A household brand that sells only online wants a robot vacuum cleaner that can also mop. Its buyers have hard floors, short rugs, pets and low furniture. They empty and clean the machine themselves and send it back if it tangles, falls downstairs or arrives broken. It travels by parcel, so it must survive a 0.8 m drop in its box. It works indoors at 5 to 40 °C, in dust, hair and damp, to IEC 60335-2-2.

It must work with accessories already in the range:
- a dock with two contacts 85 mm apart
- a 19 V adapter with a 5.5 × 2.1 mm plug
- magnetic boundary tape
- a 0.15 l mop tank, whose two hooks need slots of 4 × 10.5 mm, 215 mm apart, 50 mm behind the body's centre

The maker has a moulding shop, a toolroom and assembly lines. Its suppliers cover pressing, turning, die casting, extrusion, wire, rubber, foam, sheet metal, finishing, electronics and motors.

| Target | Value |
|---|---|
| Yearly volume | 50,000 |
| Rigid body, length and width | at most 360 mm |
| Height | at most 95 mm |
| Mass | at most 4 kg |
| Supply, rated power | 14.4 V, 25 W |
| Run time per charge | 100 min |
| Travel speed | at least 0.25 m/s |
| Fan suction | at least 1,000 Pa |
| Dust room | at least 0.4 l |
| Dust and water carried | 0.4 kg |
| Sweep beyond the body, ahead and to each side | at least 15 mm |
| Push on furniture before it reacts | at most 5 N |
| Factory cost without accessories | at most €65 |

---

**What the room asks of it**

I allow 3.5 kg for the robot and 0.4 kg for its load, so 3.9 × 9.81 = 38 N stands on the floor. Four cases size the machine:
- **Rug:** with rolling drag assumed at 15% of the weight, each wheel needs 5.7 N × 33.5 mm / 2 = 0.10 N m.
- **Furniture:** a hit at 0.28 m/s carries ½ × 3.9 × 0.28² = 0.15 J.
- **Stairs:** it must stop before the front support crosses the edge.
- **Full load:** dust and water sit behind the wheels and lift the nose.

**Decisions**

1. **A round body, 325 mm across.** A D-shaped body at the 360 mm limit has front corners 255 mm from its middle, which strike the wall when it turns. A round one turns almost in its own footprint, since the axle lies only 5 mm behind its centre.

2. **It finds its way by touch and infrared.** The crown stands 85.8 mm high, which leaves 9 mm under the height limit. That is too little for a laser turret, and a turret would also eat into the €65. Six obstacle sensors look through a dark window, and three cliff sensors look down. The front one sees a stair edge 47 mm before the trailing caster reaches it, or 0.17 s at full speed.

3. **The bin is a drawer at the rear.** A bin lifted out through the top would need a large opening in the roof, which ties the shell together. The drawer is 202 mm wide, and its wings, 240 mm across, close part of the rear wall. Dirt enters its lower half and air leaves above the filter. The outlet (62 × 9.3 = 577 mm²), the fan's 28 mm eye (616 mm²) and the ten grille slots (about 710 mm²) are of similar size. The duct from bin to fan narrows to about 340 mm² just before the eye, which costs some suction. The blower is bought, at 10 W and 1,200 Pa.

4. **Each drive wheel hangs on a sprung arm.** Fixed wheels lose grip when the nose rides onto a rug. The 56 mm arm swings 27°, a drop of 56 × sin 27° = 25 mm. A long tension spring pulls with about 14 N at 25 mm from the pivot, so it presses the tyre down with 14 × 25 / 56 = 6 N. That is less than the weight on the wheel, so on a flat floor the arm rests on its stop.

5. **We mould the wheel gears.** At 100,000 gear trains a year, moulded gears serve the cost aim better than bought gearboxes. Four spur stages give 59:1.
   - Drive: the motor runs free at 5,400 rpm and gives about 80 rpm under load, or π × 67 × 80 / 60 = 281 mm/s. It is rated at 0.18 N m at the wheel against the 0.10 needed, with a peak of 0.5.
   - Teeth: at the peak the last pair carries 0.5 / 0.014 = 36 N. With a form factor of 0.25, that is 36 / (6.2 × 0.8 × 0.25) = 29 MPa. The pair before it is worse: 14.3 / (3.6 × 0.5 × 0.25) = 32 MPa on a nylon pinion, which yields at about 40 when damp. Its fatigue life is to be worked out.
   - Axle: half the weight, 19 N, acts 7.4 mm from the middle of the nearer bronze bush. It bends the 4 mm steel axle to 19 × 7.4 / 6.3 = 22 MPa.

6. **Steel over the caster holds the nose down.** By estimate, still to be weighed, the empty robot presses its nose down with 0.78 N m about the axle. A full load takes 0.4 × 9.81 × 0.105 = 0.41 of that. The remaining 0.37 just matches both wheels at rated torque, 0.36. The 0.22 kg of steel supplies about 0.25 N m, so without it the nose would lift at that torque. Moving the battery forward instead would push it into the caster's well.

7. **One roller, driven by a belt and one gear pair.** Its axis is 21 mm above the floor. A single gear pair of the same 5.8:1 over the 42 mm to the motor would need a wheel of 36 mm radius, which reaches below the floor. The belt drives an idler above and ahead of the roller's axis. The roller is rated at 0.04 N m, a drag of 0.04 / 0.021 = 1.9 N at the bristle tips, and peaks at 0.12. Two wires across the guard keep rugs out. Guard and roller come out by hand, since hair is the usual complaint.

8. **Each side brush has its own gear motor.** One shared motor would need a drive right across the nose, past the caster and the counterweight. The bought motors give 0.03 N m at 150 rpm, or 0.35 N at the 86 mm tip.

9. **The bumper floats.** It gives 4 mm backward and 2.2 mm sideways. Its pegs run up 40° ramps, so a hit on one side works that side's lever and slotted sensor. After 4 mm it lands on two chassis ribs, which take the blow in place of the sensors. Whether they stand the 0.15 J is still to be calculated.

10. **Four 18650 cells in series.** They give 14.4 V and 3.2 Ah, which at 25 W last 14.4 × 3.2 / 25 × 60 = 111 min, to be timed on a sample. Cells of 2.5 Ah would stop after 86 min, 14 short of the target. The larger ones cost more and take longer to charge. The peak is 4.6 A, so the pack is rated for 5 A, the supply has a 5 A fuse and the main switch is rated at 6 A.

**Running the leads**

- One main board lies in the front half, with most of its plugs near the edge.
- The wheel leads have slack at the pivots.
- The button lead lies in a loop, so it is plugged in with the shell held up. The charging pads have a plug below the deck, so the bottom cover comes off.

**Making it**

- **Large mouldings:** PC-ABS for chassis, top shell and bumper, which take the knocks; ABS for bottom cover, tray and ducts. Chassis, cover and top shell have walls of mostly 3 to 3.2 mm, with draft.
- **Bin:** smoked PC, so the owner sees when it is full.
- **Gear cases:** glass-filled nylon. Gears alternate between acetal and nylon.
- **Tyres, roller blades, side brushes:** moulded over their wheel, core or bristles, which saves assembly.
- **Metal:** stamped counterweights and charging pads, headed pins, bent guard wires.
- **Foam and rubber:** die-cut.
- **Bought:** motors, blower, battery, sensors, switches, belt, bushes, filter, screws.

**Putting it together**

1. Fit caster, roller drive and wheel modules to the chassis. Screw on the hoods, then pull each spring onto its post through the hood's hatch.
2. Add side motors, levers, sensors, fan, ducts, counterweight and main board.
3. Set the two wall panels, plug in the buttons and screw on the top shell from below.
4. Hang the bumper and screw on its lower strip.
5. Insert the battery, plug in the charging pads and screw on the bottom cover.
6. Add roller, guard, side brushes and bin.

For service, the bin, filter, guard, roller and caster need no tools. Each side brush has one screw, and the battery lies under the bottom cover.

**Check against the brief**

| Target | Verdict |
|---|---|
| Volume | suits moulding throughout |
| Plan size | met: 326 mm of 360, front to back over the rubber buffer |
| Height | met: 85.8 mm of 95 |
| Mass | 3.5 kg allowed, which would meet it; to be weighed |
| 14.4 V, 25 W | voltage met; power to be tested |
| 100 min | not shown: 46 Wh / 25 W = 111 min leaves 10% for cut-off, cold and ageing; to be timed on a sample at 5 °C |
| Speed | met by working at 14.4 V: 0.28 m/s against 0.25 |
| Suction | met at the fan: 1,200 Pa against 1,000; at the floor to be tested |
| Dust room | met: about 0.5 l gross against 0.4 |
| 0.4 kg carried | to be tested: by estimate it just balances at rated torque, with almost no margin; weigh it, then add steel or cut the torque |
| Sweep | met: 20 mm ahead, 23 mm to each side, against 15 |
| Push | estimated at 2 to 3 N; to be tested |
| Stairs | not shown: 47 mm, or 31 with the caster swung forward, must cover sensor delay and braking; to be worked out and tested |
| Hair | tangling to be tested |
| Dock, plug, tank slots | met in size: 85 mm; 5.5 × 2.1 mm; 4 × 10.5 mm, 215 apart; tape sensing and the fitted tank to be tested |
| Parcel drop, climate, IEC 60335-2-2 | to be tested; the box isn't designed yet |
| €65 | not costed; served by touch navigation, brushed motors and moulded gears |

These weak spots stay open:
- Above rated wheel torque a full robot can lift its nose: at peak both wheels give 1.0 N m against 0.37. The software, not in the model yet, must limit forward acceleration to 1 m/s². On a rug that takes (5.7 + 3.9 × 1) × 0.0335 = 0.32 N m of the 0.36 that both wheels are rated for. For stalled wheels, the 0.6 A current limit must come down or steel be added. Braking from forward travel presses the nose down and isn't limited.
- No sensor looks down at the rear, so it may reverse only over floor it has just crossed. The brand must agree to that, or a rear sensor be added.
- The thick walls cost resin and cooling time.
- The tyre runs only 0.75 mm from its gear case; play and tolerances must be added up.

design.py (build123d, millimetres) builds the pieces and their assembly, and ends with product, the parts list, where each made piece names the folder of its shop programs. Its other words: bodies: what moves as one, the first standing still; joins: how the copies of a body hold; joints: a tree, each at 0 in the pose drawn; stops: copies that meet at the end of a range; couples: gears, screws, belts and cables; followers: pushed along until they touch; rolls: how it runs on the floor; springs: their two ends; cables: drawn only; order: each copy with the way it comes from, and how far; show: about six seconds of the product at work; along: threaded on before the wire is fixed; limbs: a latch, tab or flap that bends as part of its piece; yearly: how many are made in a year; spec: the ratings, loads, sizes and flows of such a product; drives: what moves each axis; tools: tool points with their payload. Part 1 of 5:

FILE: design.py
"""Round robot vacuum cleaner. The front is toward -y, the robot's left toward +x; it stands on its wheels."""

import math

from build123d import *


# ---- Moulding and screws
DRAFT = 0.6  # degrees, on ribs, posts and hidden walls
SHUT_OFF = 4  # degrees, where a mould's steel shuts on steel
WALL = 3.2
TALL_WALL = WALL + 0.4  # at the root; with its draft it averages the wall
THIN, RIB = 1.5, 2
COVE, THIN_COVE = WALL / 2, 1  # fillets in the inside corners between walls
PILOT, CLEAR, BOSS = 2.3, 3.2, 6.4  # for the 2.9 thread-forming screw
SMALL_PILOT, SMALL_CLEAR, SMALL_BOSS = 1.75, 2.5, 4.8  # for the 2.2 thread-forming screw
WASHER_T = 0.5
SHAFT_PLAY = 0.04  # off a steel shaft that runs in a sintered bush
PIN_PLAY = 0.14  # in a moulded gear that runs on a bought pin
BUMPER_SPRING, GUARD_SPRING, BIN_SPRING = (4.5, 0.4), (3.6, 0.4), (9, 0.6)  # outside and wire
SIDES = (1, -1)  # left, right

# ---- Body
BODY_R = 162.5
BELLY_Z, BELLY_R = 9, 127  # the flat underside
RIM_Z, RIM_R = 20, 146  # where the cone meets the flat rim
SEAM_Z = 25.5  # between bottom cover and top shell
FLOOR_Z = BELLY_Z + WALL  # inside of the bottom cover
DECK_Z, DECK_TOP = 25, 28.2  # chassis deck
DECK_R = BODY_R - WALL - 0.5
GRID_ROWS, GRID_PITCH, MOTOR_BAY_X, CROSS_WALL_Y = (-10, -25, -43.5, -53.5, -63.5), 14, 70, -33.5  # its ribs
ROOF_Z, ROOF_TOP = 76, 79  # top shell under the lid
LID_R, LID_TOP = 139.6, 81
TOP_Z, TOP_R, TOP_ROUND = 83.5, 161.8, 6.5  # rear rim
BEVEL_R = 143.2  # top of the bevel round the lid
END_WALL_R, END_WALL_TOP = 148.3, TOP_Z - 1.2  # behind each end of the bumper
COVER_FRONT_R = 145
COVER_SCREWS = [(60, -32), (91, -76.5), (144, -10.5), (120, 91)]  # and their mirror images
COVER_SEAT_Z = 23
SHELL_SCREWS = [(62, -122), (118, 78)]  # and their mirror images
SHELL_BOSS_Z = 66
LID_PEGS = [(95, -40), (60, 100)]
TANK_SLOT = (105.5, 109.5, 45, 55.5)  # the mop tank hooks in here
VENT_ANGLE, VENT_HALF, VENT_TOP, VENT_ROUND = 22.5, 40.5, 60.5, 3
VENT_SLOTS, VENT_SLOT_Z, VENT_PITCH, VENT_SLOT_L = 5, 36, 4, 31
SWITCH_ANGLE, SWITCH_HALF, SWITCH_TOP, SWITCH_FACE = 157.5, 12.5, 55.5, 154.8
ROCKER_Z, JACK_Z = 48, 35.3
PANEL_LAP, PANEL_R = 3, DECK_R - 1.7  # flanges of the panels behind the shell's wall

# ---- Buttons
BUTTON_Y = -96
BEZEL_L, BEZEL_W, KEYS_L, KEYS_W = 47, 29, 40, 21
BEZEL_GATE_X = BEZEL_L / 2 + 1.6
KEY_X, KEY_TRAVEL = 10, 0.3
KEY_FLOOR_Z, KEY_FLANGE_Z, KEY_FLANGE_T = 75.6, 76.3, 1.2  # a button rests on its switch, with room below and above its flange
KEY_BOARD_TOP, KEY_SCREW_X = 70, 32
TACT_H, TACT_SQUARE, TACT_HEAD, TACT_GRIP = 7.3, 2.4, 1.8, 0.04  # the square head of a 6 x 6 tactile switch, onto which a button is pressed

# ---- Bumper
BUMPER_TRAVEL, BUMPER_SWAY, BUMPER_RAMP = 4, 2.2, 40  # it also gives to the side, up ramps of so many degrees that centre it again
BUMPER_END_Y = -5
BUMPER_Z, BUMPER_WALL, BUMPER_DRAFT, CROWN_Z = 22.4, 3, 0.9, 85.7
LIP_Z, LIP_R = 81.2, 145.5
WINDOW_Z, WINDOW_H, WINDOW_R, WINDOW_T, WINDOW_ANGLE = 50.75, 28, 162.1, 1.2, 84
BUFFER_Z, BUFFER_H, BUFFER_R, BUFFER_T, BUFFER_ANGLE = 32, 9, 163.6, 2, 79
STRIP_R, STRIP_SHIFT = 150, 1.5  # inner edge of the lower strip, set forward
STRIP_SCREW_R, STRIP_ANGLES = 158, (16.3, 51.4, 84.6)  # degrees from the front
STRIP_BOSS_TOP, STRIP_HOLE, STRIP_SEAT_D = 30, 3.1, 5.2  # wide, since the strip and the bumper shrink apart over their length
STRIP_PEG, STRIP_PEG_D = (146.4, -34), 4
NOTCH_RIM = (1.2, 0.6)  # the bead round the notches for the cliff sensors: wide, high
FRONT_WALL_R, FRONT_WALL_TOP, EYE_CHEEK = 145.3, 46, 3.5  # the wall stands so much higher beside each sensor
EYE_ANGLES, EYE_SCREW_R = (12, 34, 56), 151  # obstacle sensors
EYE_WINDOWS, EYE_Z0, EYE_Z1, EYE_LAND_Y = [(20, 41), (79, 101), (125, 140)], 46, 58, -79
CLIFF_R, CLIFF_ANGLE, CLIFF_EAR, CLIFF_SEAT = 151.7, 67.5, 14.5, 32
FRONT_CLIFF_R = 150.9  # it stands back between the bumper's two stops
LEVER_AT, LEVER_Z, LEVER_H, LEVER_TIP_ANGLE, LEVER_TIP_D = (42, -128), 36, 8, 24.5, 5
LEVER_SPRING_Y, LEVER_SPRING_X, LEVER_SPRING_L = -117, 28.5, 12
SLOT_SENSOR_AT, SLOT_SENSOR_EAR = (32.5, -105.5), 10
TAPE_SENSOR_AT, TAPE_SENSOR_Z = (-46, -94), 17

# ---- Caster, charging pads, side brushes
CASTER_Y, CASTER_WELL_R, CASTER_TRAIL = -112, 23.5, 8
CASTER_D, CASTER_W = 24, 21
CASTER_CAP_Z, CASTER_BUSH_Z, CASTER_BOSS_TOP = 35, 34.6, 46
STEM_D, STEM_Z, STEM_L, STEM_COLLAR = 4, 26.6, 19.8, (7, 6.8, 1.2)  # the collar: across, from, high
RING_D, RING_H, RING_BORE, RING_Z, STEM_GROOVE = 5.6, 1.6, 3.46, CASTER_BUSH_Z + 8.1, (3.3, 1)  # the groove: across, wide
PAD_X, PAD_Y, PAD_L, PAD_W, PAD_T, PAD_Z = 42.5, -113.5, 21, 16, 0.4, 8.4
PAD_WIRE, PAD_TAB_W, PAD_TAB_H, PAD_FOLD, PAD_BEND_R = (54, -103), 5, 7.1, 3.2, 0.4
PAD_SOCKET, PAD_SOCKET_Z = (8, 6, 14), 22  # JST SM, two poles; it snaps into the deck and is reached from below
BRUSH_AT = (100, -98)
BRUSH_R, BRUSH_HUB_R, BRUSH_KINK_R, BRUSH_ARM_R = 86, 13.2, 21, 26.5
BRUSH_Z, BRUSH_FOOT, BRUSH_TOP, BRUSH_DROOP = 14, 9.4, 17.6, 28  # the level of the arms, and the degrees by which their ends turn down
BRUSH_NECK, BRUSH_END = (4.8, 4), (6.4, 4.8)  # an arm at the hub and from its kink on: wide, high
BRUSH_ARMS, BRUSH_LUG_ANGLE = (0, 120, 240), 60
BRUSH_LUG_R, BRUSH_LUG_TIP_R, BRUSH_LUG_ROOT_R, BRUSH_LUG_TOP, BRUSH_NIB_R = 17.5, 2.8, 7, 16.4, 14.2
BRUSH_POSE = {1: 241, -1: 52}  # degrees, first arm of each brush
HAIR_RING_R = 13.5
DISH_Z, DISH_R, DISH_TOP_R = 20.6, 33, 17
SIDE_MOTOR_EAR = (33, 15)  # inboard of the brush, and to either side

# ---- Wheel modules. Their own frame: x along the arm from the pivot, y up, z outboard from the case's inner face
TYRE_D, TYRE_W, TYRE_X, WHEEL_RIM_D, TREAD_BLOCKS = 67, 18.5, 111, 54, 28
TREAD_W, TREAD_DEPTH, TREAD_GROOVE_Z, TREAD_GROOVE_W = 16.5, 2, 3.9, 1.8  # two grooves part the centre band from the side blocks
TREAD_GAP, TREAD_GAP_DEPTH, TREAD_SLANT, TREAD_STAGGER, TREAD_FLARE = 2.6, 1.8, 30, 1, 26  # between blocks, wide and deep; degrees of the chevrons; the side blocks trail by so much; degrees of their flanks
AXLE_Z = TYRE_D / 2
PIVOT_Y, ARM_L, ARM_DROP = -51, 56, 27
CASE_X, CASE_SPLIT, CASE_W = 121, 6, 15
CASE_SCREWS = [(41, -15.8), (71, 11.9), (-3.9, 14.4)]
SLEEVE_R, SLEEVE_L = 15.6, 25  # round the motor; it is the arm's trunnion
STAGES = [(0.5, 14, 34), (0.5, 14, 34), (0.5, 14, 48), (0.8, 12, 35)]  # module, pinion, wheel: 59 to 1
STAGE_ANGLES = (24, 8)
MOTOR_TURN, WHEEL_SHAFT_L = STAGE_ANGLES[0] + 90, 8  # its screws stand across the first gear
GEAR_SHIFT = 0.25
GEAR_LEVELS = (2.4, 5.8, 9.2)
GEAR_FACE, GEAR_L = 2.8, 7
GEAR_PIN_D, GEAR_PIN_L = 2, 14
PIN_SEAT_D, PIN_SEAT_NOSE = 4.2, 1.5  # the seat of each pin reaches so far into its gear
AXLE_D, AXLE_FROM, AXLE_L, AXLE_FLAT, AXLE_FLAT_L = 4, -18.5, 32, 1.4, 12.5
CLIP_D, CLIP_T, CLIP_Z = 3.2, 0.6, 1.2  # DIN 6799
HUB_RECESS_R = 8.5  # the clip goes on from the side in it
LUG_LEAN, LUG_R, LUG_TIP_D, PEG_R, PEG_D = ARM_DROP / 2, 33, 5, 26, 4
LUG_ROOT_R, LUG_T, NOSE_W, NOSE_Z = 9, 3.3, 2.4, 8.2
SPRING_X, SPRING_D, SPRING_WIRE, ANCHOR_Y, ANCHOR_TOP = 127.5, 6, 0.8, 36, 62
WELL_X0, WELL_X1, WELL_Y0, WELL_Y1, WELL_TOP = 99.5, 137.5, -69.5, 42, 70
WHEEL_HOLE = [(WELL_X0, -40.5), (WELL_X1, -40.5), (WELL_X1, 24), (123, 24), (123, 41.5), (WELL_X0, 41.5)]
SADDLE_X = (WELL_X0 - 1.25, CASE_X - 1.7)
SADDLE_SET, CRADLE_R = 0.15, SLEEVE_R + 0.5  # each seat is set against the pull of the spring; the cradle between them clears the sleeve
HOOD_T, HOOD_SCREWS = WALL, [(104, -75), (143, 22)]
DROP_SWITCH_AT, DROP_WIRE, MICRO_PITCH = (131, -34.8), (127, -20), 6.5

# ---- Roller. Its drive has its own frame: x rearward from the roller, y up, z to the left
ROLLER_X, ROLLER_Y, ROLLER_Z = -2.5, 22, 21
ROLLER_R, ROLLER_HALF, CORE_R, FLANGE_R = ROLLER_Z, 73.5, 10.5, 12  # the bristles are trimmed to sweep a hard floor, and dig into a carpet
CORE_BORE_R = 6.7
ROLLER_ROWS, ROLLER_POSE = 4, -10  # blades, and as many rows of tufts; degrees
BLADE_R, BLADE_T, BLADE_TIP_T, BLADE_END, BLADE_NOTCH = 20, 2, 1.4, 70.5, 13
BLADE_SWEEP, BLADE_ARCH = 36, 35  # degrees from the middle to each end; the two helices run into each other over this length
BLADE_ROOT, BLADE_FOOT, BLADE_RING_W = 1.2, 3.2, 2.4  # how deep and wide the rubber lies in the core, and the rings that tie it on
TUFT_FROM, TUFT_END, TUFT_COUNT, TUFT_APEX, TUFT_SWEEP = 2, 66, 19, 18, 70  # in each leg of a V; degrees from the middle of a blade, and on to the end
TUFT_D, TUFT_TIP_D, TUFT_DEPTH, TUFT_GRIP = 2.2, 3.5, 2.8, 0.06  # its hole
ROLLER_PIN_D, ROLLER_PIN_L, ROLLER_PIN_HEAD, BLOCK_L, BLOCK_LIP = 3, 14.2, (5, 0.8), 6.8, 0.8
BEARING_BLOCK_Z, BLOCK_GATE = -ROLLER_HALF - 2.1 - BLOCK_L, (3.8, 3.8)
PEG_SQUARE, PEG_L, FELT_WASHER = 6, 5.3, (9, 18, 0.5)
WIRE_X, WIRE_D, WIRE_Y0, WIRE_Y1 = 30.5, 1.5, 2.5, 40.5
WIRE_Z, WIRE_TOP, WIRE_BEND_R = 4.2, 9.7, 1.6
WIRE_HEAD = (2.3, 0.6)  # across and high
TUNNEL_R, TUNNEL_X0, TUNNEL_X1, TUNNEL_WALL = 23, -82.2, 74, 2.5
TRAY_SCREWS = [(-70, -8), (28, -8), (62, 54), (-62, 54)]
THROAT_HALF, THROAT_Z0, THROAT_Z1 = 40, 27, 43.5
BULKHEAD_Y, FLANGE_Y, FLANGE_HALF, FLANGE_SPLIT = 62, 63, 47, 56
GUARD_HALF, GUARD_Y0, GUARD_Y1, GUARD_Z, GUARD_TOP = 87, -3.3, 63, 5.8, 7.4
GUARD_GAP, GUARD_HOOK = 0.3, 4  # its play in the bottom cover
MOUTH_HALF, MOUTH_Y0, MOUTH_Y1 = 76.5, 4.8, 39.2
GUARD_TAB_X, GUARD_LIP_Y, GUARD_LIP = 50, 44.5, (157, 4.8, 1)  # the lip stays 1 above the floor
LIP_GROOVE, LIP_RIB = 2.4, (1.4, 0.8)  # how deep the lip sits, and the rib behind it at its root and its tip
BOLT_Y, BOLT_Z, BOLT_T, BOLT_FROM, BOLT_TRAVEL = 57, FLOOR_Z + 0.2, 2.2, 41, 3
BOLT_SPRING_L, BOLT_BITE, BOLT_RAMP = 11, 2, (2.6, 7)  # the ramp: long, high
KEEPER_Z, KEEPER_SCREWS = BOLT_Z + BOLT_T + 0.1, [(23, 57), (68.5, 51)]
DRIVE_X, DRIVE_W = 76.3, 15.4
DRIVE_STAGE, PULLEY_TEETH = (0.6, 14, 36), (16, 36)  # 5.8 to 1
IDLER_ANGLE, BELT_ANGLE, ROLLER_GEAR_GATE = 130, 160, (6, 0)
SEAT_FLOOR, DRIVE_BUSH_Z, ROLLER_SHAFT_L = 0.8, -3.3, 12  # under pressed pins, and where the bush meets its lip
BELT_PITCH, BELT_TEETH, BELT_W, BELT_Z = 2, 55, 4, 9.8  # GT2
BELT_LAND, BELT_BACK, BELT_TOOTH = 0.254, 0.376, [(0.216, 0.706), (0.481, 0.471), (0.68, 0)]
DRIVE_SCREWS, DRIVE_MOUNTS = [(-2, 29), (14.5, 9.5), (-34, 1)], [(-2, 29), (-16, 34)]

# ---- Can motors, size 385
CAN_D, CAN_L, CAN_CAP, CAN_TABS, CAN_SHAFT, CAN_BOSS, CAN_SCREW = 27.7, 37.8, 5.5, 5, 2.3, 10, 8
CAN_TAB_X = 9

# ---- Air path
FAN_AT, FAN_Z, FAN_TOP, FAN_EYE_D = (-12, -13), 47.5, 60.65, 28
FAN_SCREWS = [(-50, -20), (22, -28)]
FAN_MOUTH = (24, 5, 23)  # x, and from y to y
DUCT_Z, DUCT_TOP, DUCT_HALF = 62, 74.5, 33
DUCT_SCREWS = [(-12, -47), (37, 54), (-37, 54)]
EXHAUST_SCREW, EXHAUST_Y = (110, 55), 60.6
GASKET_T, FAN_GASKET = 4, (5, 2)  # web, thickness
INLET_GASKET, OUTLET_GASKET = (2 * THROAT_HALF, THROAT_Z1 - THROAT_Z0, 3), (2 * DUCT_HALF - 4, 9.1, 3)  # opening and web; soft PU foam, 5 kPa when squeezed by a quarter

# ---- Bin
BIN_Y, BIN_HALF, BIN_FOOT_HALF, WING_X = 65.9, 101, 98.6, 120
BIN_SEAM, BIN_TOP, BIN_WALL = 51.5, 75.8, WALL
BIN_GROOVE, BIN_GATE = (81, 140.3), (0, 105)
GRIP_HALF, GRIP_Y0, GRIP_Y1 = 26.5, 118, 143
HINGE_Y, KNUCKLE_D, KNUCKLE_X, KNUCKLE_W, HINGE_PIN_L = BIN_Y - 2.5, 4.6, 80, 6, 18  # three knuckles on each side
CATCH_Y, CATCH_HALF, CATCH_X, CATCH_T = 96, 7.8, BIN_HALF + 1.3, 1.8  # the spring arms that keep the bin's lid shut
CATCH_ROOT, CATCH_Z, CATCH_TIP, CATCH_BITE, CATCH_FLARE, CATCH_LIFT = 62, 43, 34, 0.7, 2.2, 4  # it is lifted by so many degrees
HINGE_PIN_X, HINGE_SEAT_D = KNUCKLE_X - 1.5 * KNUCKLE_W + 1, 1.99  # the floor of its bore, and the bore into which its knurl bites
BIN_OUT, LID_SWING = 210, 193  # clear of the robot, the lid swings over until it lies on the tub
BAY_HALF = CATCH_X + CATCH_T + CATCH_FLARE + 2
BIN_LIP, FRAME_INSET, FRAME_T, BIN_SEAL = 1.3, 1.65, 2, (4, 4)  # the seal: web, thickness
SEAL_INSET = BIN_WALL - BIN_SEAL[0] / 4  # the wall of the lid squeezes it by a quarter
FRAME_TOP = BIN_SEAM
FRAME_Z, FILTER_HALF, FILTER_Y0, FILTER_Y1 = FRAME_TOP - FRAME_T, 68, 74, 120
PREFILTER_T, FILTER_T, FLAP = 2, 9, (2 * THROAT_HALF + 6, 22, 0.5)
FILTER_Z = FRAME_TOP + PREFILTER_T
FLAP_Z, FLAP_FREE = 36, 8  # its middle, and how far above that it is glued
LATCH_HALF, LATCH_Z, LATCH_TRAVEL = 31.5, 68.5, 3
LATCH_POST, LATCH_POST_D, LATCH_PLAY, LATCH_SLEEVE_D = (18, 147.5), 4.4, 0.22, 7.2
LATCH_FLOOR, LATCH_BARB_Y, LATCH_BITE, LATCH_RAMP, LATCH_TONGUE = 61, 134.5, 2.3, 8, BIN_TOP - 2.5

# ---- Counterweight, over the caster: it keeps the nose down with a full bin and tank
WEIGHT_HALF, WEIGHT_Y0, WEIGHT_Y1, WEIGHT_CORNER = 33, -142, -89.5, (18, 7.5)
WEIGHT_Z, WEIGHT_T, WEIGHT_PLATES, WEIGHT_SCREW = 41, 3, 3, (26.6, -107)
WEIGHT_TOP = WEIGHT_Z + WEIGHT_PLATES * WEIGHT_T
CASTER_BOSS_D, BOARD_TOWER_D = 12.4, 7

# ---- Battery and boards
PACK_L, PACK_W, PACK_Y, PACK_Z = 70, 38, -65.5, FLOOR_Z
BAY_ROOF = PACK_Z + PACK_W + 1.4
PACK_WIRE, BATTERY_PAD = (51, -73), (60, 24, 2)
PACK_SOCKET_Z, PACK_SOCKET_L = 19, 5  # Micro-Fit 3.0, three poles; it is reached from below
BOARD_T = 1.6
ENCODER_D, ENCODER_BORE, ENCODER_PLUG = 28, 6, 10
MAIN_BOARD_Z, MAIN_BOARD_HALF, MAIN_BOARD_Y0, MAIN_BOARD_Y1 = 57.6, 58, -135, -52
MAIN_BOARD_SCREWS = [(50, -58), (21, -129.5)]
SOCKETS = {  # JST ZH, PH and XH and Micro-Fit 3.0 on the main board: x, y, the way it faces, poles
    "battery": (39, -58.8, 90, 3), "roller": (27, -57, 90, 2), "fan": (14, -57, 90, 4), "charging socket": (-28, -57, 90, 2), "main switch": (-39, -58.8, 90, 2),
    "buttons": (0, -70, -90, 4), "front cliff": (0, -130, -90, 3), "tape": (-10, -130, -90, 3), "charging pads": (10, -130, -90, 2),
    **{f"{hand} {name}": (side * x, y, 90 - side * (90 - facing), poles + (name == "wheel" and side < 0)) for hand, side in (("left", 1), ("right", -1)) for name, x, y, facing, poles in (
        ("wheel", 53, -71.2, 0, 6), ("drop switch", 44, -78, 0, 2), ("cliff", 53, -86, 0, 3), ("brush", 53, -95.5, 0, 2), ("bumper", 53, -105, 0, 3), ("eyes", 42, -119.5, -44, 5))},
}


# ---- Outlines and features that many pieces share

def polar(r, angle, centre=(0, 0)):
    return centre[0] + r * math.cos(math.radians(angle)), centre[1] + r * math.sin(math.radians(angle))


def ahead(r, angle):
    """A place so many degrees to the left of straight ahead."""
    return polar(r, angle - 90)


def bearing(a, b):
    return math.degrees(math.atan2(b[1] - a[1], b[0] - a[0]))


def lean(height, angle=DRAFT):
    return abs(height) * math.tan(math.radians(angle))


def pairs(places):
    return [(side * x, y) for side in SIDES for x, y in places]


def mirrored(*shapes):
    """The shapes on the left and their images on the right."""
    return [*shapes, *(shape.mirror(Plane.YZ) for shape in shapes)]


def poly(*corners):
    """A face through corners (x, y) or, rounded, (x, y, radius)."""
    spots, ends = [Vector(*c[:2]) for c in corners], []
    for k, (spot, corner) in enumerate(zip(spots, corners)):
        if len(corner) < 3 or not corner[2]:
            ends.append((spot,))
            continue
        back, on = (spots[k - 1] - spot).normalized(), (spots[(k + 1) % len(spots)] - spot).normalized()
        half = math.radians(back.get_angle(on)) / 2
        reach = corner[2] / math.tan(half)
        ends.append((spot + back * reach, spot + (back + on).normalized() * (corner[2] / math.sin(half) - corner[2]), spot + on * reach))
    edges = []
    for here, there in zip(ends, ends[1:] + ends[:1]):
        edges += [Edge.make_three_point_arc(*here)] if len(here) == 3 else []
        edges.append(Edge.make_line(here[-1], there[0]))
    face = Face(Wire(edges))
    return face if face.normal_at().Z > 0 else -face


def rect(x0, x1, y0, y1, r=0):
    return poly((x0, y0, r), (x1, y0, r), (x1, y1, r), (x0, y1, r))


def disc(at, d):
    return Face(Wire.make_circle(d / 2, Plane(origin=(*at, 0))))


def wrapped(*circles):
    """The face inside a cord laid anticlockwise round circles (centre, radius); a negative radius dents it."""
    normals = [bearing(a, b) - math.degrees(math.acos((ra - rb) / math.dist(a, b))) for (a, ra), (b, rb) in zip(circles, circles[1:] + circles[:1])]
    edges = []
    for k, (centre, r) in enumerate(circles):
        start, end, (following, rf) = normals[k - 1], normals[k], circles[(k + 1) % len(circles)]
        sweep = (end - start) % 360 if r > 0 else -((start - end) % 360)
        edges.append(Edge.make_three_point_arc(*(polar(r, start + sweep * f, centre) for f in (0, 0.5, 1))))
        edges.append(Edge.make_line(polar(r, end, centre), polar(rf, end, following)))
    return Face(Wire(edges))


def slot(a, b, width):
    return wrapped((a, width / 2), (b, width / 2))


def prism(outline, root, tip, draft=0):
    """The outline stands at the height root and runs to tip, narrowing by its draft."""
    solid = Solid.extrude(outline.faces()[0].moved(Pos(0, 0, root)), (0, 0, tip - root))
    if not draft:
        return solid
    return solid.draft([f for f in solid.faces() if abs(f.normal_at().Z) < 0.5], Plane((0, 0, root), z_dir=(0, 0, tip - root)), draft)


def lead_in(at, d, mouth, inward, size=0.3):
    """The chamfer at the mouth of a bore that runs up (1) or down (-1) from there."""
    return turned((0, mouth), (d / 2 + size, mouth), (d / 2 - 0.1, mouth + inward * (size + 0.1)), (0, mouth + inward * (size + 0.1)), at=at)


def block(x0, x1, y0, y1, root, tip, draft=0):
    return prism(rect(x0, x1, y0, y1), root, tip, draft)


def rod(at, d, root, tip, draft=0):
    return prism(disc(at, d), root, tip, draft)


def parted(outline, low, parting, high, draft=DRAFT):
    """A prism that is widest at the mould's parting."""
    return prism(outline, parting, low, draft).fuse(prism(outline, parting, high, draft))


def turned(*section, start=0, end=360, at=(0, 0)):
    """A section of corners (radius, height) swept about an upright axis."""
    return Pos(*at) * Rot(0, 0, start) * Solid.revolve(Plane.XZ * poly(*section), end - start, Axis.Z)


def rib_x(x0, x1, y, root, tip, thickness=RIB):
    return block(x0, x1, y - thickness / 2, y + thickness / 2, root, tip, DRAFT)


def rib_y(x, y0, y1, root, tip, thickness=RIB):
    return block(x - thickness / 2, x + thickness / 2, y0, y1, root, tip, DRAFT)


def along_x(outline, root, tip, draft=0):
    """A prism along x from an outline in (y, z)."""
    return Plane.YZ * prism(outline, root, tip, draft)


def along_y(outline, root, tip, draft=0):
    """A prism along y from an outline in (x, z)."""
    return Plane.XZ * prism(outline, -root, -tip, draft)


def eased(core, r, way):
    """What hollows a piece, with its edges rounded, so that the piece has fillets in its inside corners; it draws out along way."""
    core = core.solid()
    mouth = core.faces().sort_by(Axis((0, 0, 0), way))[-1].edges()
    return core.fillet(r, [edge for edge in core.edges() if edge not in mouth and sum(edge in face.edges() for face in core.faces()) == 2 and not edge.is_interior])


def join(*solids):
    add(list(solids))


def cut(*solids):
    add(list(solids), mode=Mode.SUBTRACT)


def trim(solid):
    add(solid, mode=Mode.INTERSECT)


def ring(r0, r1, root, tip, start, end):
    """A curved wall that thins toward its tip."""
    taper = lean(tip - root)
    wall = turned((r0, root), (r1, root), (r1 - taper, tip), (r0 + taper, tip), start=start - 1, end=end + 1)
    return wall & prism(poly(ORIGIN, polar(250, start), polar(250, (start + end) / 2), polar(250, end)), root, tip, DRAFT)


def towers(places, top, d, bore, hole, solid_top):
    """Posts on the chassis deck, cored from below up to their last millimetres."""
    join(*(rod(at, d, DECK_TOP, top, DRAFT) for at in places))
    cut(*(rod(at, bore, DECK_Z - 1, top - solid_top, DRAFT) for at in places))
    cut(*(rod(at, hole, top, top - solid_top - 1, DRAFT) for at in places))


def gear(module, teeth, shift):
    """Involute spur teeth, 20 degrees, thinned for backlash; the first tooth lies on +x."""
    pitch, pressure = module * teeth / 2, math.radians(20)
    base, tip, root = pitch * math.cos(pressure), pitch + module * (0.95 + shift), pitch - module * (1.25 - shift)
    thickness = module * (math.pi / 2 + 2 * shift * math.tan(pressure) - 0.1)

    def flank(r, way, k):
        roll = math.acos(min(base / r, 1))
        return polar(r, k * 360 / teeth + way * math.degrees(thickness / (2 * pitch) + math.tan(pressure) - pressure - math.tan(roll) + roll))

    foot = max(base, root)
    radii, edges = (foot, (foot + tip) / 2, tip), []
    for k in range(teeth):
        edges += [Edge.make_three_point_arc(*(flank(r, way, k) for r in radii)) for way in (-1, 1)]
        edges += [Edge.make_line(flank(tip, -1, k), flank(tip, 1, k)), Edge.make_line(flank(root, 1, k), flank(root, -1, k + 1))]
        edges += [Edge.make_line(flank(root, way, k), flank(foot, way, k)) for way in (-1, 1) if foot > root]
    face = Face(Wire(edges))
    return face if face.normal_at().Z > 0 else -face


def pinion_of(stage):
    return gear(stage[0], stage[1], GEAR_SHIFT)


def wheel_of(stage):
    return gear(stage[0], stage[2], -GEAR_SHIFT)


def centres(stage):
    return stage[0] * (stage[1] + stage[2]) / 2


def meshed(stage, driver, turn, follower):
    """The turn of a wheel at follower whose teeth fit those of the pinion at driver."""
    line = bearing(driver, follower)
    return line + 180 - (0.5 - (line - turn) * stage[1] / 360) * 360 / stage[2]


def gear_axes():
    """Motor, three gear pins and axle."""
    first = polar(centres(STAGES[0]), STAGE_ANGLES[0])
    second, axle = polar(centres(STAGES[1]), STAGE_ANGLES[1], first), (ARM_L, 0)
    a, b, c = centres(STAGES[2]), centres(STAGES[3]), math.dist(second, axle)
    return [(0, 0), first, second, polar(a, bearing(second, axle) + math.degrees(math.acos((a * a + c * c - b * b) / (2 * a * c))), second), axle]


def belt_centres():
    span = BELT_PITCH * (BELT_TEETH - sum(PULLEY_TEETH) / 2) / 2
    r1, r2 = PULLEY_R
    c = span
    for _ in range(8):
        a = math.asin((r2 - r1) / c)
        c = (span - a * (r2 - r1)) / math.cos(a)
    return c


GEAR_AXES = gear_axes()
PULLEY_R = [n * BELT_PITCH / (2 * math.pi) for n in PULLEY_TEETH]
BELT_C = belt_centres()
IDLER_AT = polar(centres(DRIVE_STAGE), IDLER_ANGLE)
ROLLER_MOTOR_AT = polar(BELT_C, BELT_ANGLE, IDLER_AT)
SPRING_PEG = polar(PEG_R, 90 + LUG_LEAN)
STRIP_SCREWS = pairs([ahead(STRIP_SCREW_R, a) for a in STRIP_ANGLES])
EYES = [side * a for side in SIDES for a in EYE_ANGLES]
CLIFFS = [Pos(*ahead(r, a)) * Rot(0, 0, turn) for r, a, turn in ((FRONT_CLIFF_R, 0, 0), (CLIFF_R, CLIFF_ANGLE, CLIFF_ANGLE), (CLIFF_R, -CLIFF_ANGLE, 180 - CLIFF_ANGLE))]
SIDE_MOTOR_SCREWS = pairs([(BRUSH_AT[0] - SIDE_MOTOR_EAR[0], BRUSH_AT[1] + s * SIDE_MOTOR_EAR[1]) for s in SIDES])
SLOT_SENSOR_SCREWS = pairs([(SLOT_SENSOR_AT[0], SLOT_SENSOR_AT[1] + SLOT_SENSOR_EAR)])
DROP_SWITCH_SCREWS = [(DROP_SWITCH_AT[0] + s * MICRO_PITCH / 2, DROP_SWITCH_AT[1]) for s in SIDES]
CASTER_AT = (0, CASTER_Y)
ORIGIN = (0, 0)


# ---- The skin

def belly(inset=0.0, top=SEAM_Z - 0.2, wall_r=BODY_R):
    """The underside, or the surface that lies inset within it, up to a height."""
    slide = inset * math.tan(math.atan2(RIM_Z - BELLY_Z, RIM_R - BELLY_R) / 2)
    return turned((0, BELLY_Z + inset), (BELLY_R - slide, BELLY_Z + inset), (RIM_R - slide, RIM_Z + inset),
                  (wall_r - inset - lean(top - RIM_Z - inset, 0.8), RIM_Z + inset), (wall_r - inset, top), (0, top))


def dish(inset=0.0):
    """The hollow over the left side brush."""
    return turned((0, 0), (DISH_R + 5 + inset, 0), (DISH_R - 5.5 + inset * 0.7, DISH_Z - 3 + inset * 0.9, 8 + inset), (DISH_TOP_R, DISH_Z + inset), (0, DISH_Z + inset), at=BRUSH_AT)


def cover_skin(inset=0.0, top=SEAM_Z - 0.2):
    """The belly with its pad platforms, the bulge under the roller drive and the brush dishes."""
    bulge = along_x(disc((ROLLER_Y, ROLLER_Z + 34.2), 100 - 2 * inset), 70, WELL_X0 + 5) & block(70, 110, 0, 44, 0, 15)
    platform = prism(rect(22 + inset, 59 - inset, -127 + inset, -98), BELLY_Z + inset, 22, -8)
    return belly(inset, top).fuse(*mirrored(platform), bulge).cut(*mirrored(dish(inset)))


def guard_outline(gap=0.0):
    x, y0 = GUARD_HALF + gap, GUARD_Y0 - gap
    return poly((-x, GUARD_Y1 + gap), (-x, y0 + 6), (11 - x, y0), (x - 11, y0), (x, y0 + 6), (x, GUARD_Y1 + gap))


def wing_notches():
    """Where the bin's wings lie over the bottom cover."""
    return mirrored(block(102, WING_X + 0.5, 104, 135, 22.7, DECK_TOP) - rod(ORIGIN, 317, 0, 30))


def make_bottom_cover():
    top = SEAM_Z - 0.2
    outside, screws = cover_skin(), pairs(COVER_SCREWS)
    with BuildPart() as cover:
        add(outside)
        cut(cover_skin(WALL, top + 1))
        cut(*(cover_skin(2.2, top + 1) & room for room in (*mirrored(block(108, 139, -70, -38, 0, 30)), block(74, WELL_X0 - 3.5, -6, 42, 0, 30))))  # thinner under arms and roller drive
        ribs = [*mirrored(block(BIN_FOOT_HALF + 0.6, BIN_HALF + 0.4, BIN_Y, 121, BELLY_Z, DECK_Z, DRAFT), block(RIM_R + 1, BODY_R - 1, 0, 2, RIM_Z + 1, DECK_Z - 0.1)),
                *mirrored(*(rib_x(BIN_FOOT_HALF + 1, BODY_R, y, BELLY_Z, DECK_Z - 0.1, WALL) for y in (BIN_Y + 2, 80, 103))),
                rod(CASTER_AT, 2 * CASTER_WELL_R + 4, BELLY_Z + 1, DECK_Z - 0.2, DRAFT), *(rod(at, 10, BELLY_Z + 1, DECK_Z, DRAFT) for at in screws)]
        join(*(rib & outside for rib in ribs))
        join(*mirrored(turned((HAIR_RING_R, DISH_Z + 0.5), (HAIR_RING_R + 0.2, DISH_Z - 1), (HAIR_RING_R + 1.2, DISH_Z - 1), (HAIR_RING_R + 1.4, DISH_Z + 0.5), at=BRUSH_AT)))  # a ring keeps hair off each brush's shaft
        with BuildSketch():  # the front half stops short of the bumper
            Rectangle(400, 200, align=(Align.CENTER, Align.MAX))
            Circle(COVER_FRONT_R, mode=Mode.SUBTRACT)
            with Locations(*pairs([BRUSH_AT])):
                Circle(DISH_TOP_R - 1.5, mode=Mode.SUBTRACT)
            with Locations(*pairs(COVER_SCREWS[2:3])):
                Circle(5.02, mode=Mode.SUBTRACT)
        extrude(amount=DECK_TOP, mode=Mode.SUBTRACT)
        with BuildSketch():  # openings
            add(poly(*WHEEL_HOLE))
            add(rect(*TANK_SLOT))
            add(poly((0, BIN_Y - 0.5), (BIN_FOOT_HALF + 0.6, BIN_Y - 0.5), (BIN_FOOT_HALF + 0.6, 121.5), (103, 123), (103, 170), (0, 170)))
            add(disc(BRUSH_AT, 15))
            with Locations((PAD_X - PAD_L / 2 + PAD_T / 2, PAD_Y), (PAD_X + PAD_L / 2 - PAD_T / 2, PAD_Y)):
                Rectangle(1.4, 6.2)
            mirror(about=Plane.YZ)
            add(guard_outline(GUARD_GAP).moved(Pos(ROLLER_X, 0)))
        join(*mirrored(prism(rect(PAD_X - 15, PAD_X + 15, PAD_Y - 12, PAD_Y + 12, 2), BELLY_Z + 0.5, PAD_Z)))
        extrude(amount=DECK_TOP, mode=Mode.SUBTRACT)
        join(block(-BIN_HALF, BIN_HALF, GUARD_Y1 + GUARD_GAP, BIN_Y - 0.5, FLOOR_Z, 19, DRAFT))  # the bar between guard and bin is the guard's rear stop
        cut(*wing_notches())
        cut(rod(CASTER_AT, 2 * CASTER_WELL_R + 0.4, 5, DECK_TOP, DRAFT), *(rod(at, 7.2, 5, COVER_SEAT_Z, DRAFT) for at in screws))
        cut(*(rod(at, CLEAR, 5, DECK_TOP) for at in screws))
    return cover.part


def wall_r(z):
    """Radius of the top shell's outer wall."""
    return BODY_R - (BODY_R - TOP_R) * (z - SEAM_Z) / (TOP_Z - SEAM_Z)


def end_wall_r(z):
    """The inner edge of its end walls."""
    return END_WALL_R + lean(END_WALL_TOP - z, SHUT_OFF)


def rim_section(foot):
    """The rear rim from the bevel over the top and down both faces of the wall to foot."""
    return [(LID_R + 0.6, LID_TOP), (BEVEL_R, TOP_Z, 1), (TOP_R, TOP_Z, TOP_ROUND), (wall_r(foot), foot), (wall_r(foot) - WALL, foot), (TOP_R - WALL, TOP_Z - WALL, TOP_ROUND - WALL), (BEVEL_R + 0.6, TOP_Z - WALL)]


def latch_plan(gap=0.0):
    return poly((-27.5 - gap, 134), (27.5 + gap, 134), (LATCH_HALF + 0.6 + gap, 165), (-LATCH_HALF - 0.6 - gap, 165))


def keys_outline(length, width, r):
    """The bezel's shape: a lozenge whose long sides bow out."""
    x, y = length / 2 - r, width / 2 - r - 1.2
    bow = (x * x + 1.2 ** 2) / 2.4
    slant = math.degrees(math.asin(x / bow))
    edges = []
    for s in SIDES:
        edges.append(Edge.make_three_point_arc(*((s * u, s * v) for u, v in (polar(r, 90 - slant, (x, y)), (0, width / 2), polar(r, 90 + slant, (-x, y))))))
        edges += [Edge.make_three_point_arc(*((s * u, t * v) for u, v in (polar(r, a, (x, y)) for a in (0, 40, 90 - slant)))) for t in SIDES]
        edges.append(Edge.make_line((s * length / 2, -y), (s * length / 2, y)))
    face = Face(Wire(edges))
    return face if face.normal_at().Z > 0 else -face


def key_pocket(grow=0.0):
    return rect(-BEZEL_L / 2 - 2.2 - grow, BEZEL_L / 2 + 2.2 + grow, BUTTON_Y - BEZEL_W / 2 - 2.2 - grow, BUTTON_Y + BEZEL_W / 2 + 2.2 + grow, 6 + grow)


def rear_half():
    return along_x(poly((0, SEAM_Z), (170, SEAM_Z), (170, 90), (lean(90 - SEAM_Z), 90)), -170, 170)


def wall_openings(reach=170):
    """For the bin and the two panels."""
    openings, foot = [block(-WING_X - 0.6, WING_X + 0.6, 100, reach, SEAM_Z - 1, BIN_TOP + 0.4, DRAFT) - rod(ORIGIN, 300, 0, 90)], SEAM_Z - 1
    for angle, half, top, r in ((VENT_ANGLE, VENT_HALF + 0.55, VENT_TOP + 0.2, VENT_ROUND), (SWITCH_ANGLE, SWITCH_HALF + 0.55, SWITCH_TOP + 0.2, 0)):
        narrow = half - lean(top - foot)
        openings.append(Rot(0, 0, angle) * along_x(poly((-half, foot), (half, foot), (narrow, top, r), (-narrow, top, r)), 150, reach))
    return openings


def make_top_shell():
    ledge, step, rear = LIP_Z - 0.2, LID_R + 0.3, rear_half()
    roof = [(step + 2, ROOF_Z), (0, ROOF_Z), (0, ROOF_TOP), (step, ROOF_TOP)]
    with BuildPart() as shell:
        with BuildSketch(Plane.XZ):
            add(poly(*roof, *rim_section(SEAM_Z)))
        revolve(axis=Axis.Z)
        end_wall = along_x(poly((-1, DECK_TOP + 0.3), (1.8, DECK_TOP + 0.3), (1.8 + lean(TOP_Z - 1 - DECK_TOP), TOP_Z - 1), (-1, TOP_Z - 1)), 140, 165)
        join(*mirrored(end_wall & turned((end_wall_r(DECK_TOP), DECK_TOP), (BODY_R - 1.2, DECK_TOP), (TOP_R - 1.2, END_WALL_TOP, 5), (END_WALL_R, END_WALL_TOP))))
        trim(rear)
        join(turned(*roof, (step + 0.3, ledge), (148, ledge), (148.1, ROOF_Z), (146, ROOF_Z), (145.9, ledge - 2), (step + 2.3, ledge - 2)) - rear)  # ledge under the bumper's lip
        join(*(rod(at, BOSS + 0.6, ROOF_TOP - 0.5, SHELL_BOSS_Z, DRAFT) for at in pairs(SHELL_SCREWS)),
             prism(key_pocket(1.8), ROOF_Z + 0.5, KEY_FLOOR_Z - 1.8), *(rod((s * KEY_SCREW_X, BUTTON_Y), SMALL_BOSS, ROOF_Z + 0.5, KEY_BOARD_TOP, DRAFT) for s in SIDES))
        join(ring(144.8, 148, ROOF_TOP + 0.5, FRONT_WALL_TOP + 12, -147, -33))  # skirt behind the bumper
        cut(*wall_openings())
        cut(prism(latch_plan(0.4), TOP_Z + 1, 70, DRAFT) - rod(ORIGIN, 2 * LID_R - 1, 60, 90))
        cut(prism(key_pocket(), KEY_FLOOR_Z, ROOF_TOP + 1), block(-10.5, 10.5, LATCH_BARB_Y - LATCH_RAMP, LATCH_BARB_Y + 0.03, ROOF_Z - 2, ROOF_TOP + 1))
        cut(*(rod((s * KEY_X, BUTTON_Y), 7, 70, ROOF_TOP) for s in SIDES), *(rod(at, 4.2, 70, ROOF_TOP + 1) for at in pairs(LID_PEGS)))
        cut(*(rod(at, PILOT, SHELL_BOSS_Z, ROOF_Z, DRAFT) for at in pairs(SHELL_SCREWS)), *(rod((s * KEY_SCREW_X, BUTTON_Y), SMALL_PILOT, KEY_BOARD_TOP, ROOF_Z) for s in SIDES))
    return shell.part


def make_lid():
    with BuildPart() as lid:
        with BuildSketch(Plane.XY.offset(ROOF_TOP)):
            Circle(LID_R)
            add(keys_outline(BEZEL_L + 0.3, BEZEL_W + 0.3, 10.15).moved(Pos(0, BUTTON_Y)), mode=Mode.SUBTRACT)
        extrude(amount=LID_TOP - ROOF_TOP)
        fillet(lid.faces().sort_by(Axis.Z)[-1].outer_wire().edges(), 0.6)
        with BuildSketch(Plane.XY.offset(ROOF_TOP)):  # pegs that clock it
            with Locations(*pairs(LID_PEGS)):
                Circle(1.9)
                Circle(0.9, mode=Mode.SUBTRACT)
        extrude(amount=-1.8)
    return lid.part


def make_bezel():
    with BuildPart() as bezel:
        join(prism(key_pocket(-0.2).moved(Pos(0, -BUTTON_Y)), KEY_FLOOR_Z, ROOF_TOP, DRAFT), prism(keys_outline(BEZEL_L, BEZEL_W, 10), ROOF_TOP, LID_TOP + 0.5))
        fillet(bezel.faces().sort_by(Axis.Z)[-1].edges(), 0.5)
        cut(prism(key_pocket(-1.6).moved(Pos(0, -BUTTON_Y)), KEY_FLOOR_Z, KEY_FLANGE_Z + KEY_FLANGE_T + 0.3))
        trim(block(-BEZEL_GATE_X, BEZEL_GATE_X, -BEZEL_W, BEZEL_W, KEY_FLOOR_Z, TOP_Z, DRAFT))  # the flange's ends leave room for the gate
        opening = keys_outline(KEYS_L + 0.4, KEYS_W + 0.4, 7.2)
        cut(prism(opening, KEY_FLOOR_Z, LID_TOP + 1))
        with BuildSketch(Plane.XY.offset(LID_TOP - 1.2)):  # the bright slope down to the buttons
            add(opening)
        with BuildSketch(Plane.XY.offset(LID_TOP + 0.6)):
            add(keys_outline(BEZEL_L - 2.4, BEZEL_W - 2.4, 8.8))
        loft(ruled=True, mode=Mode.SUBTRACT)
    return bezel.part


def make_button():
    flange = KEY_FLANGE_Z
    with BuildPart() as button:
        join(prism(keys_outline(KEYS_L, KEYS_W, 7), flange, LID_TOP - 1), prism(rect(-KEYS_L / 2 - 1.6, KEYS_L / 2 + 1.6, -KEYS_W / 2 - 1.6, KEYS_W / 2 + 1.6, 4), flange, flange + KEY_FLANGE_T))
        trim(block(0.15, 30, -20, 20, 70, 90))
        fillet(button.faces().sort_by(Axis.Z)[-1].edges(), 0.3)
        cut(prism(rect(2, 17.5, -7.5, 7.5, 3), flange, LID_TOP - 2.8))
        floor, half = KEY_BOARD_TOP + TACT_H, (TACT_SQUARE - TACT_GRIP) / 2
        join(rod((KEY_X, 0), 5.4, LID_TOP - 2.5, floor - TACT_HEAD, 1))  # its socket grips the switch's head
        cut(block(KEY_X - half, KEY_X + half, -half, half, floor - TACT_HEAD, floor), block(KEY_X - half - 0.2, KEY_X + half + 0.2, -half - 0.2, half + 0.2, floor - TACT_HEAD, floor - TACT_HEAD + 0.4, 35))
    return button.part


def wall_panel(half, top, r=0):
    """A piece of the shell's wall about +x, with a flange that laps behind it."""
    foot, lap = SEAM_Z + 0.1, DECK_TOP + 0.1
    face = turned((wall_r(foot) - WALL - 0.1, foot), (wall_r(foot), foot), (wall_r(top), top), (wall_r(top) - WALL - 0.9, top), (wall_r(lap) - WALL - 0.9, lap), (wall_r(foot) - WALL - 0.1, lap), start=-30, end=30)
    flange = turned((PANEL_R, lap), (DECK_R - 0.1, lap), (DECK_R - 0.1, top + PANEL_LAP), (PANEL_R, top + PANEL_LAP), start=-30, end=30)
    return (face & along_x(poly((-half, foot), (half, foot), (half, top, r), (-half, top, r)), 152, 170, DRAFT)).fuse(flange & block(140, 170, -half - PANEL_LAP, half + PANEL_LAP, 0, 90))


def make_vent_panel():
    with BuildPart() as panel:
        add(wall_panel(VENT_HALF, VENT_TOP, VENT_ROUND))
        cut(along_x(rect(2.2 - VENT_HALF, VENT_HALF - 2.2, DECK_TOP + 2, VENT_TOP - 2, 1), 150, 165, 1) & rod(ORIGIN, 2 * BODY_R - 5.2, 0, 90))  # cored out behind
        with BuildSketch(Plane.YZ.offset(150)):
            with Locations((0, VENT_SLOT_Z + VENT_PITCH * (VENT_SLOTS - 1) / 2)):
                with GridLocations(VENT_SLOT_L + 2.5, VENT_PITCH, 2, VENT_SLOTS):
                    SlotOverall(VENT_SLOT_L, 2)
        extrude(amount=20, taper=-1, mode=Mode.SUBTRACT)
    return panel.part

def make_switch_panel():
    foot = SEAM_Z + 0.1
    with BuildPart() as panel:
        add(wall_panel(SWITCH_HALF, SWITCH_TOP))
        join(along_x(rect(-SWITCH_HALF + 0.1, SWITCH_HALF - 0.1, foot + 0.1, SWITCH_TOP - 0.1), 160, SWITCH_FACE - 1.8, 1))
        cut(along_x(rect(-SWITCH_HALF + 1.4, SWITCH_HALF - 1.4, foot + 1.4, SWITCH_TOP - 1.4, 1), 163, SWITCH_FACE, 1))
        with BuildSketch(Plane.YZ.offset(150)):
            with Locations((0, ROCKER_Z)):
                Rectangle(13.5, 8.5)  # cut-out of the 15 x 10.5 rocker switch
            with Locations((0, JACK_Z)):
                Circle(4.1)  # M8 of the 5.5 x 2.1 charging socket
        extrude(amount=10, mode=Mode.SUBTRACT)
    return panel.part


def bumper_r(z):
    """Radius of the bumper's inner face."""
    return BODY_R - BUMPER_WALL - lean(z - BUMPER_Z, BUMPER_DRAFT)


def band(outer_r, thickness, z, height, angle, round_ends):
    """A strip wrapped round the front."""
    inner_r, end = outer_r - thickness, angle - round_ends * math.degrees(height / 2 / outer_r)
    strip = turned((inner_r, z - height / 2), (outer_r, z - height / 2), (outer_r, z + height / 2), (inner_r, z + height / 2), start=-90 - end, end=end - 90)
    if not round_ends:
        return strip
    ring = turned((inner_r, 0), (outer_r, 0), (outer_r, 90), (inner_r, 90), start=-179, end=-1)
    return ring & Solid.fuse(turned((150, z - height / 2), (170, z - height / 2), (170, z + height / 2), (150, z + height / 2), start=-90 - end, end=end - 90),
                             *mirrored(Rot(0, 0, end - 90) * along_x(disc((0, z), height - 0.02), 150, 170)))


def eye_windows():
    """The outermost ones meet the wall at a slant; a land blunts that edge."""
    windows, (x0, x1) = [along_y(rect(x0, x1, EYE_Z0, EYE_Z1, 2), -170, -60, DRAFT) for x0, x1 in EYE_WINDOWS], EYE_WINDOWS[-1]
    return mirrored(*windows[:-1], windows[-1] + along_y(rect(x1 - 6, x1 + 1.5, EYE_Z0, EYE_Z1, 2), -170, EYE_LAND_Y, DRAFT))


def bumper_reach():
    """The bumper ends short of the top shell, and its crown falls toward the ends."""
    return along_x(poly((-170, 0), (BUMPER_END_Y + lean(BUMPER_Z), 0), (BUMPER_END_Y - lean(TOP_Z - BUMPER_Z), TOP_Z - 0.2), (-14, TOP_Z - 0.2, 60), (-75, CROWN_Z + 1.6), (-170, CROWN_Z + 1.6)), -170, 170)


def make_bumper():
    shoulder = 76.5
    with BuildPart() as bumper:
        with BuildSketch(Plane.XZ):
            add(poly((bumper_r(BUMPER_Z), BUMPER_Z), (BODY_R, BUMPER_Z), (bumper_r(shoulder) + BUMPER_WALL, shoulder), (160.6, 82, 12), (157, CROWN_Z + 0.5, 3), (LIP_R, 82.8, 0.6),
                     (LIP_R, LIP_Z), (150, LIP_Z), (156, LIP_Z + 0.25, 1.5), (158.1, 79.4, 3), (bumper_r(shoulder), shoulder)))
        revolve(axis=Axis.Z)
        trim(bumper_reach())
        cut(band(166, 166 - WINDOW_R + WINDOW_T, WINDOW_Z, WINDOW_H + 0.3, WINDOW_ANGLE + 0.05, True), band(166, 166 - BUFFER_R + BUFFER_T, BUFFER_Z + 0.1, BUFFER_H + 0.5, BUFFER_ANGLE + 0.05, False))
        cut(*eye_windows())
        join(*(rod(at, SMALL_BOSS, BUMPER_Z, STRIP_BOSS_TOP, -DRAFT) for at in STRIP_SCREWS))
        cut(*(rod(at, SMALL_PILOT, BUMPER_Z, STRIP_BOSS_TOP - 0.8) for at in STRIP_SCREWS))
    return bumper.part


def make_window():
    with BuildPart() as window:
        add(band(WINDOW_R, WINDOW_T, WINDOW_Z, WINDOW_H, WINDOW_ANGLE, True))
    return window.part


def make_buffer_strip():
    with BuildPart() as strip:
        add(band(BUFFER_R, BUFFER_T, BUFFER_Z, BUFFER_H, BUFFER_ANGLE, False))
    return strip.part


def bumper_room(at, r, way=1):
    """The room that a round part of the bumper sweeps in the body (1), or one of the body in the bumper (-1)."""
    half = [(BUMPER_SWAY, lean(BUMPER_SWAY, BUMPER_RAMP)), (BUMPER_SWAY, BUMPER_TRAVEL - BUMPER_SWAY / 2), (BUMPER_SWAY / 2, BUMPER_TRAVEL)]
    return wrapped(*(((at[0] + way * x, at[1] + way * y), r) for x, y in (ORIGIN, *half, *((-x, y) for x, y in half[::-1]))))


def cliff_notches(grow=0.0):
    front = poly((-21 - grow, -144), (-14 - grow * 0.6, -159.2 - grow, 3 + grow), (14 + grow * 0.6, -159.2 - grow, 3 + grow), (21 + grow, -144))
    side = poly((-23 - grow, -144), (-17 - grow * 0.6, -158.3 - grow, 3 + grow), (14 + grow * 0.6, -158.3 - grow, 3 + grow), (22 + grow, -144))
    return [front, *mirrored(side.moved(Rot(0, 0, CLIFF_ANGLE)))]


def make_bumper_strip():
    inside, (bead_w, bead_h) = disc((0, -STRIP_SHIFT), 2 * STRIP_R), NOTCH_RIM
    with BuildPart() as strip:
        with BuildSketch(Plane.XY.offset(RIM_Z)):
            Circle(BODY_R)
            add(inside, mode=Mode.SUBTRACT)
        extrude(amount=BUMPER_Z - RIM_Z)
        with BuildSketch(Plane.XY.offset(BUMPER_Z)):  # lip that slides under the chassis
            with Locations((0, -STRIP_SHIFT)):
                Circle(STRIP_R + 1.7)
            add(inside, mode=Mode.SUBTRACT)
        extrude(amount=DECK_Z - 0.2 - BUMPER_Z)
        join(*(prism((notch - inside) & disc(ORIGIN, 2 * BODY_R - 1), RIM_Z, RIM_Z - bead_h) for notch in cliff_notches(bead_w)))
        tab = slot(STRIP_PEG, (STRIP_PEG[0] + 5, STRIP_PEG[1]), STRIP_PEG_D + 0.2)
        join(*mirrored(parted(tab, RIM_Z, BUMPER_Z, DECK_Z - 0.2), rod(STRIP_PEG, STRIP_PEG_D, DECK_Z - 0.2, DECK_TOP, DRAFT)))  # the pegs float in the deck
        trim(prism(poly((-170, -170), (170, -170), (170, -18), (158, BUMPER_END_Y), (-158, BUMPER_END_Y), (-170, -18)), RIM_Z - bead_h, DECK_TOP))
        notches = [*cliff_notches(), *mirrored(bumper_room(BRUSH_AT, DISH_TOP_R - 1, -1), bumper_room(COVER_SCREWS[2], 5.4, -1))]
        cut(*(prism(notch, RIM_Z - bead_h, DECK_TOP) for notch in notches))
        cut(*(rod(at, STRIP_SEAT_D, RIM_Z, RIM_Z + 1.2) for at in STRIP_SCREWS))
        cut(*(rod(at, STRIP_HOLE, RIM_Z, DECK_TOP) for at in STRIP_SCREWS))
    return strip.part


# ---- Bin

def bin_plan(half, inset):
    return rect(inset - half, half - inset, BIN_Y + inset, 200, max(4.5 - inset, 1))


def bin_lower(inset=0.0, top=BIN_SEAM, floor_r=0):
    """The bin's tub: narrow below the chassis' rails, with a finger grip underneath and two grooves behind."""
    step = DECK_TOP + 0.1 + inset
    upper = prism(bin_plan(BIN_HALF, inset), top, step, DRAFT)
    lower = prism(bin_plan(BIN_FOOT_HALF + lean(top - step), inset), top, 0, DRAFT)
    grip = prism(rect(-GRIP_HALF - inset, GRIP_HALF + inset, GRIP_Y0 - inset, GRIP_Y1 + inset, 3 + inset), 5, RIM_Z - 1 + inset, 2)
    tub = (belly(inset, top) & upper.fuse(lower)).solid()
    if floor_r:
        floor = [face for face in tub.faces() if face.bounding_box().max.Z < step - 1]
        tub = tub.fillet(floor_r, Shell(floor).edges().filter_by(lambda edge: sum(edge in face.edges() for face in floor) == 1))
    return tub.cut(grip, *mirrored(rod(BIN_GROOVE, 6.6 + 2 * inset, top + 1, 0, -DRAFT)))


def bin_upper(inset=0.0, foot=BIN_SEAM):
    """The bin's lid, with the pocket for its latch."""
    top = BIN_TOP - inset
    pocket = poly((-13 - inset, 125 - inset), (13 + inset, 125 - inset), (13 + inset, 135 - inset), (29.5 + inset, 135 - inset), (LATCH_HALF + 2.5 + inset, 170), (-LATCH_HALF - 2.5 - inset, 170), (-29.5 - inset, 135 - inset), (-13 - inset, 135 - inset))
    tub = rod(ORIGIN, 2 * (BODY_R - inset), foot, top, 1) & prism(bin_plan(BIN_HALF, inset), foot, top, DRAFT)
    return tub.cut(prism(pocket, BIN_TOP + 1, LATCH_FLOOR + BIN_WALL - inset, DRAFT), *mirrored(rod(BIN_GROOVE, 6.6 + 2 * inset, foot - 1, BIN_TOP + 1, -DRAFT)))


def bin_ribs(root, tip, depth):
    """Upright ribs on the rear and front walls."""
    ribs = [Rot(0, 0, a) * block(-0.7, 0.7, BODY_R - depth, BODY_R - 1.4, root, tip, DRAFT) for a in (-36, -22, -15, 15, 22, 36)]
    return ribs + [block(x - 0.7, x + 0.7, BIN_Y + 1.2, BIN_Y + depth, root, tip, DRAFT) for x in (-65, 65)]


def knuckle(x, way):
    """An eye of the lid's hinge, on a web below (-1) or above (1) the seam."""
    low, high = sorted((BIN_SEAM, BIN_SEAM + way * KNUCKLE_D / 2))
    half = KNUCKLE_W / 2 - 0.1
    return along_x(disc((HINGE_Y, BIN_SEAM), KNUCKLE_D) + rect(HINGE_Y, BIN_Y + 1, low, high), x - half, x + half)


def hinge_bore(d, start, end=BODY_R):
    return along_x(disc((HINGE_Y, BIN_SEAM), d), start, end)


def catch_eye():
    return block(BIN_HALF, BODY_R, CATCH_Y - 4.3, CATCH_Y + 4.3, CATCH_Z - 0.25, CATCH_Z + 4.6)


def make_bin_body():
    with BuildPart() as body:
        add(bin_lower())
        cut(bin_lower(BIN_WALL, BIN_SEAM + 1, COVE))
        wing = turned((160.7, RIM_Z), (BODY_R - lean(BIN_SEAM - RIM_Z, 0.8), RIM_Z), (BODY_R, BIN_SEAM), (160.35, BIN_SEAM), start=35, end=53)
        join(*mirrored(wing & along_y(poly((BIN_FOOT_HALF - 1, RIM_Z), (102.6, RIM_Z), (102.6, 23), (WING_X - 0.3, 23), (WING_X, BIN_SEAM), (BIN_FOOT_HALF - 1, BIN_SEAM)), 90, 170)))
        cut(bin_lower(BIN_LIP, BIN_SEAM + 1) & block(-BODY_R, BODY_R, 0, BODY_R, FRAME_Z, BIN_SEAM + 1))  # ledge for the filter frame
        middle = [block(-0.7, 0.7, BODY_R - 5.6, BODY_R - 1.4, BELLY_Z, FRAME_Z, DRAFT), block(-0.7, 0.7, BIN_Y + 1.2, BIN_Y + 5.6, BELLY_Z, FLAP_Z - FLAP[1] / 2 - 1, DRAFT)]
        join(*(rib & bin_lower(1) for rib in bin_ribs(BELLY_Z, FRAME_Z, 5.6) + middle))
        cut(rod(BIN_GATE, 7, BELLY_Z, BELLY_Z + 0.5) - rod(BIN_GATE, 3, BELLY_Z, BELLY_Z + 0.5))  # dimple round the sprue
        cut(along_y(rect(-THROAT_HALF, THROAT_HALF, THROAT_Z0, THROAT_Z1, 2), BIN_Y - 1, BIN_Y + 4))  # dirt inlet
        barb = poly((BIN_HALF - 1, CATCH_Z), (CATCH_X + CATCH_BITE, CATCH_Z), (CATCH_X + CATCH_BITE, CATCH_Z + 0.8), (CATCH_X - 0.5, CATCH_Z + 4.2), (BIN_HALF - 1, CATCH_Z + 4.2))
        join(*mirrored(along_y(barb, CATCH_Y - 4, CATCH_Y + 4), *(knuckle(KNUCKLE_X + s * KNUCKLE_W, -1) for s in SIDES)))
        cut(*mirrored(hinge_bore(HINGE_SEAT_D, HINGE_PIN_X)))
    return body.part
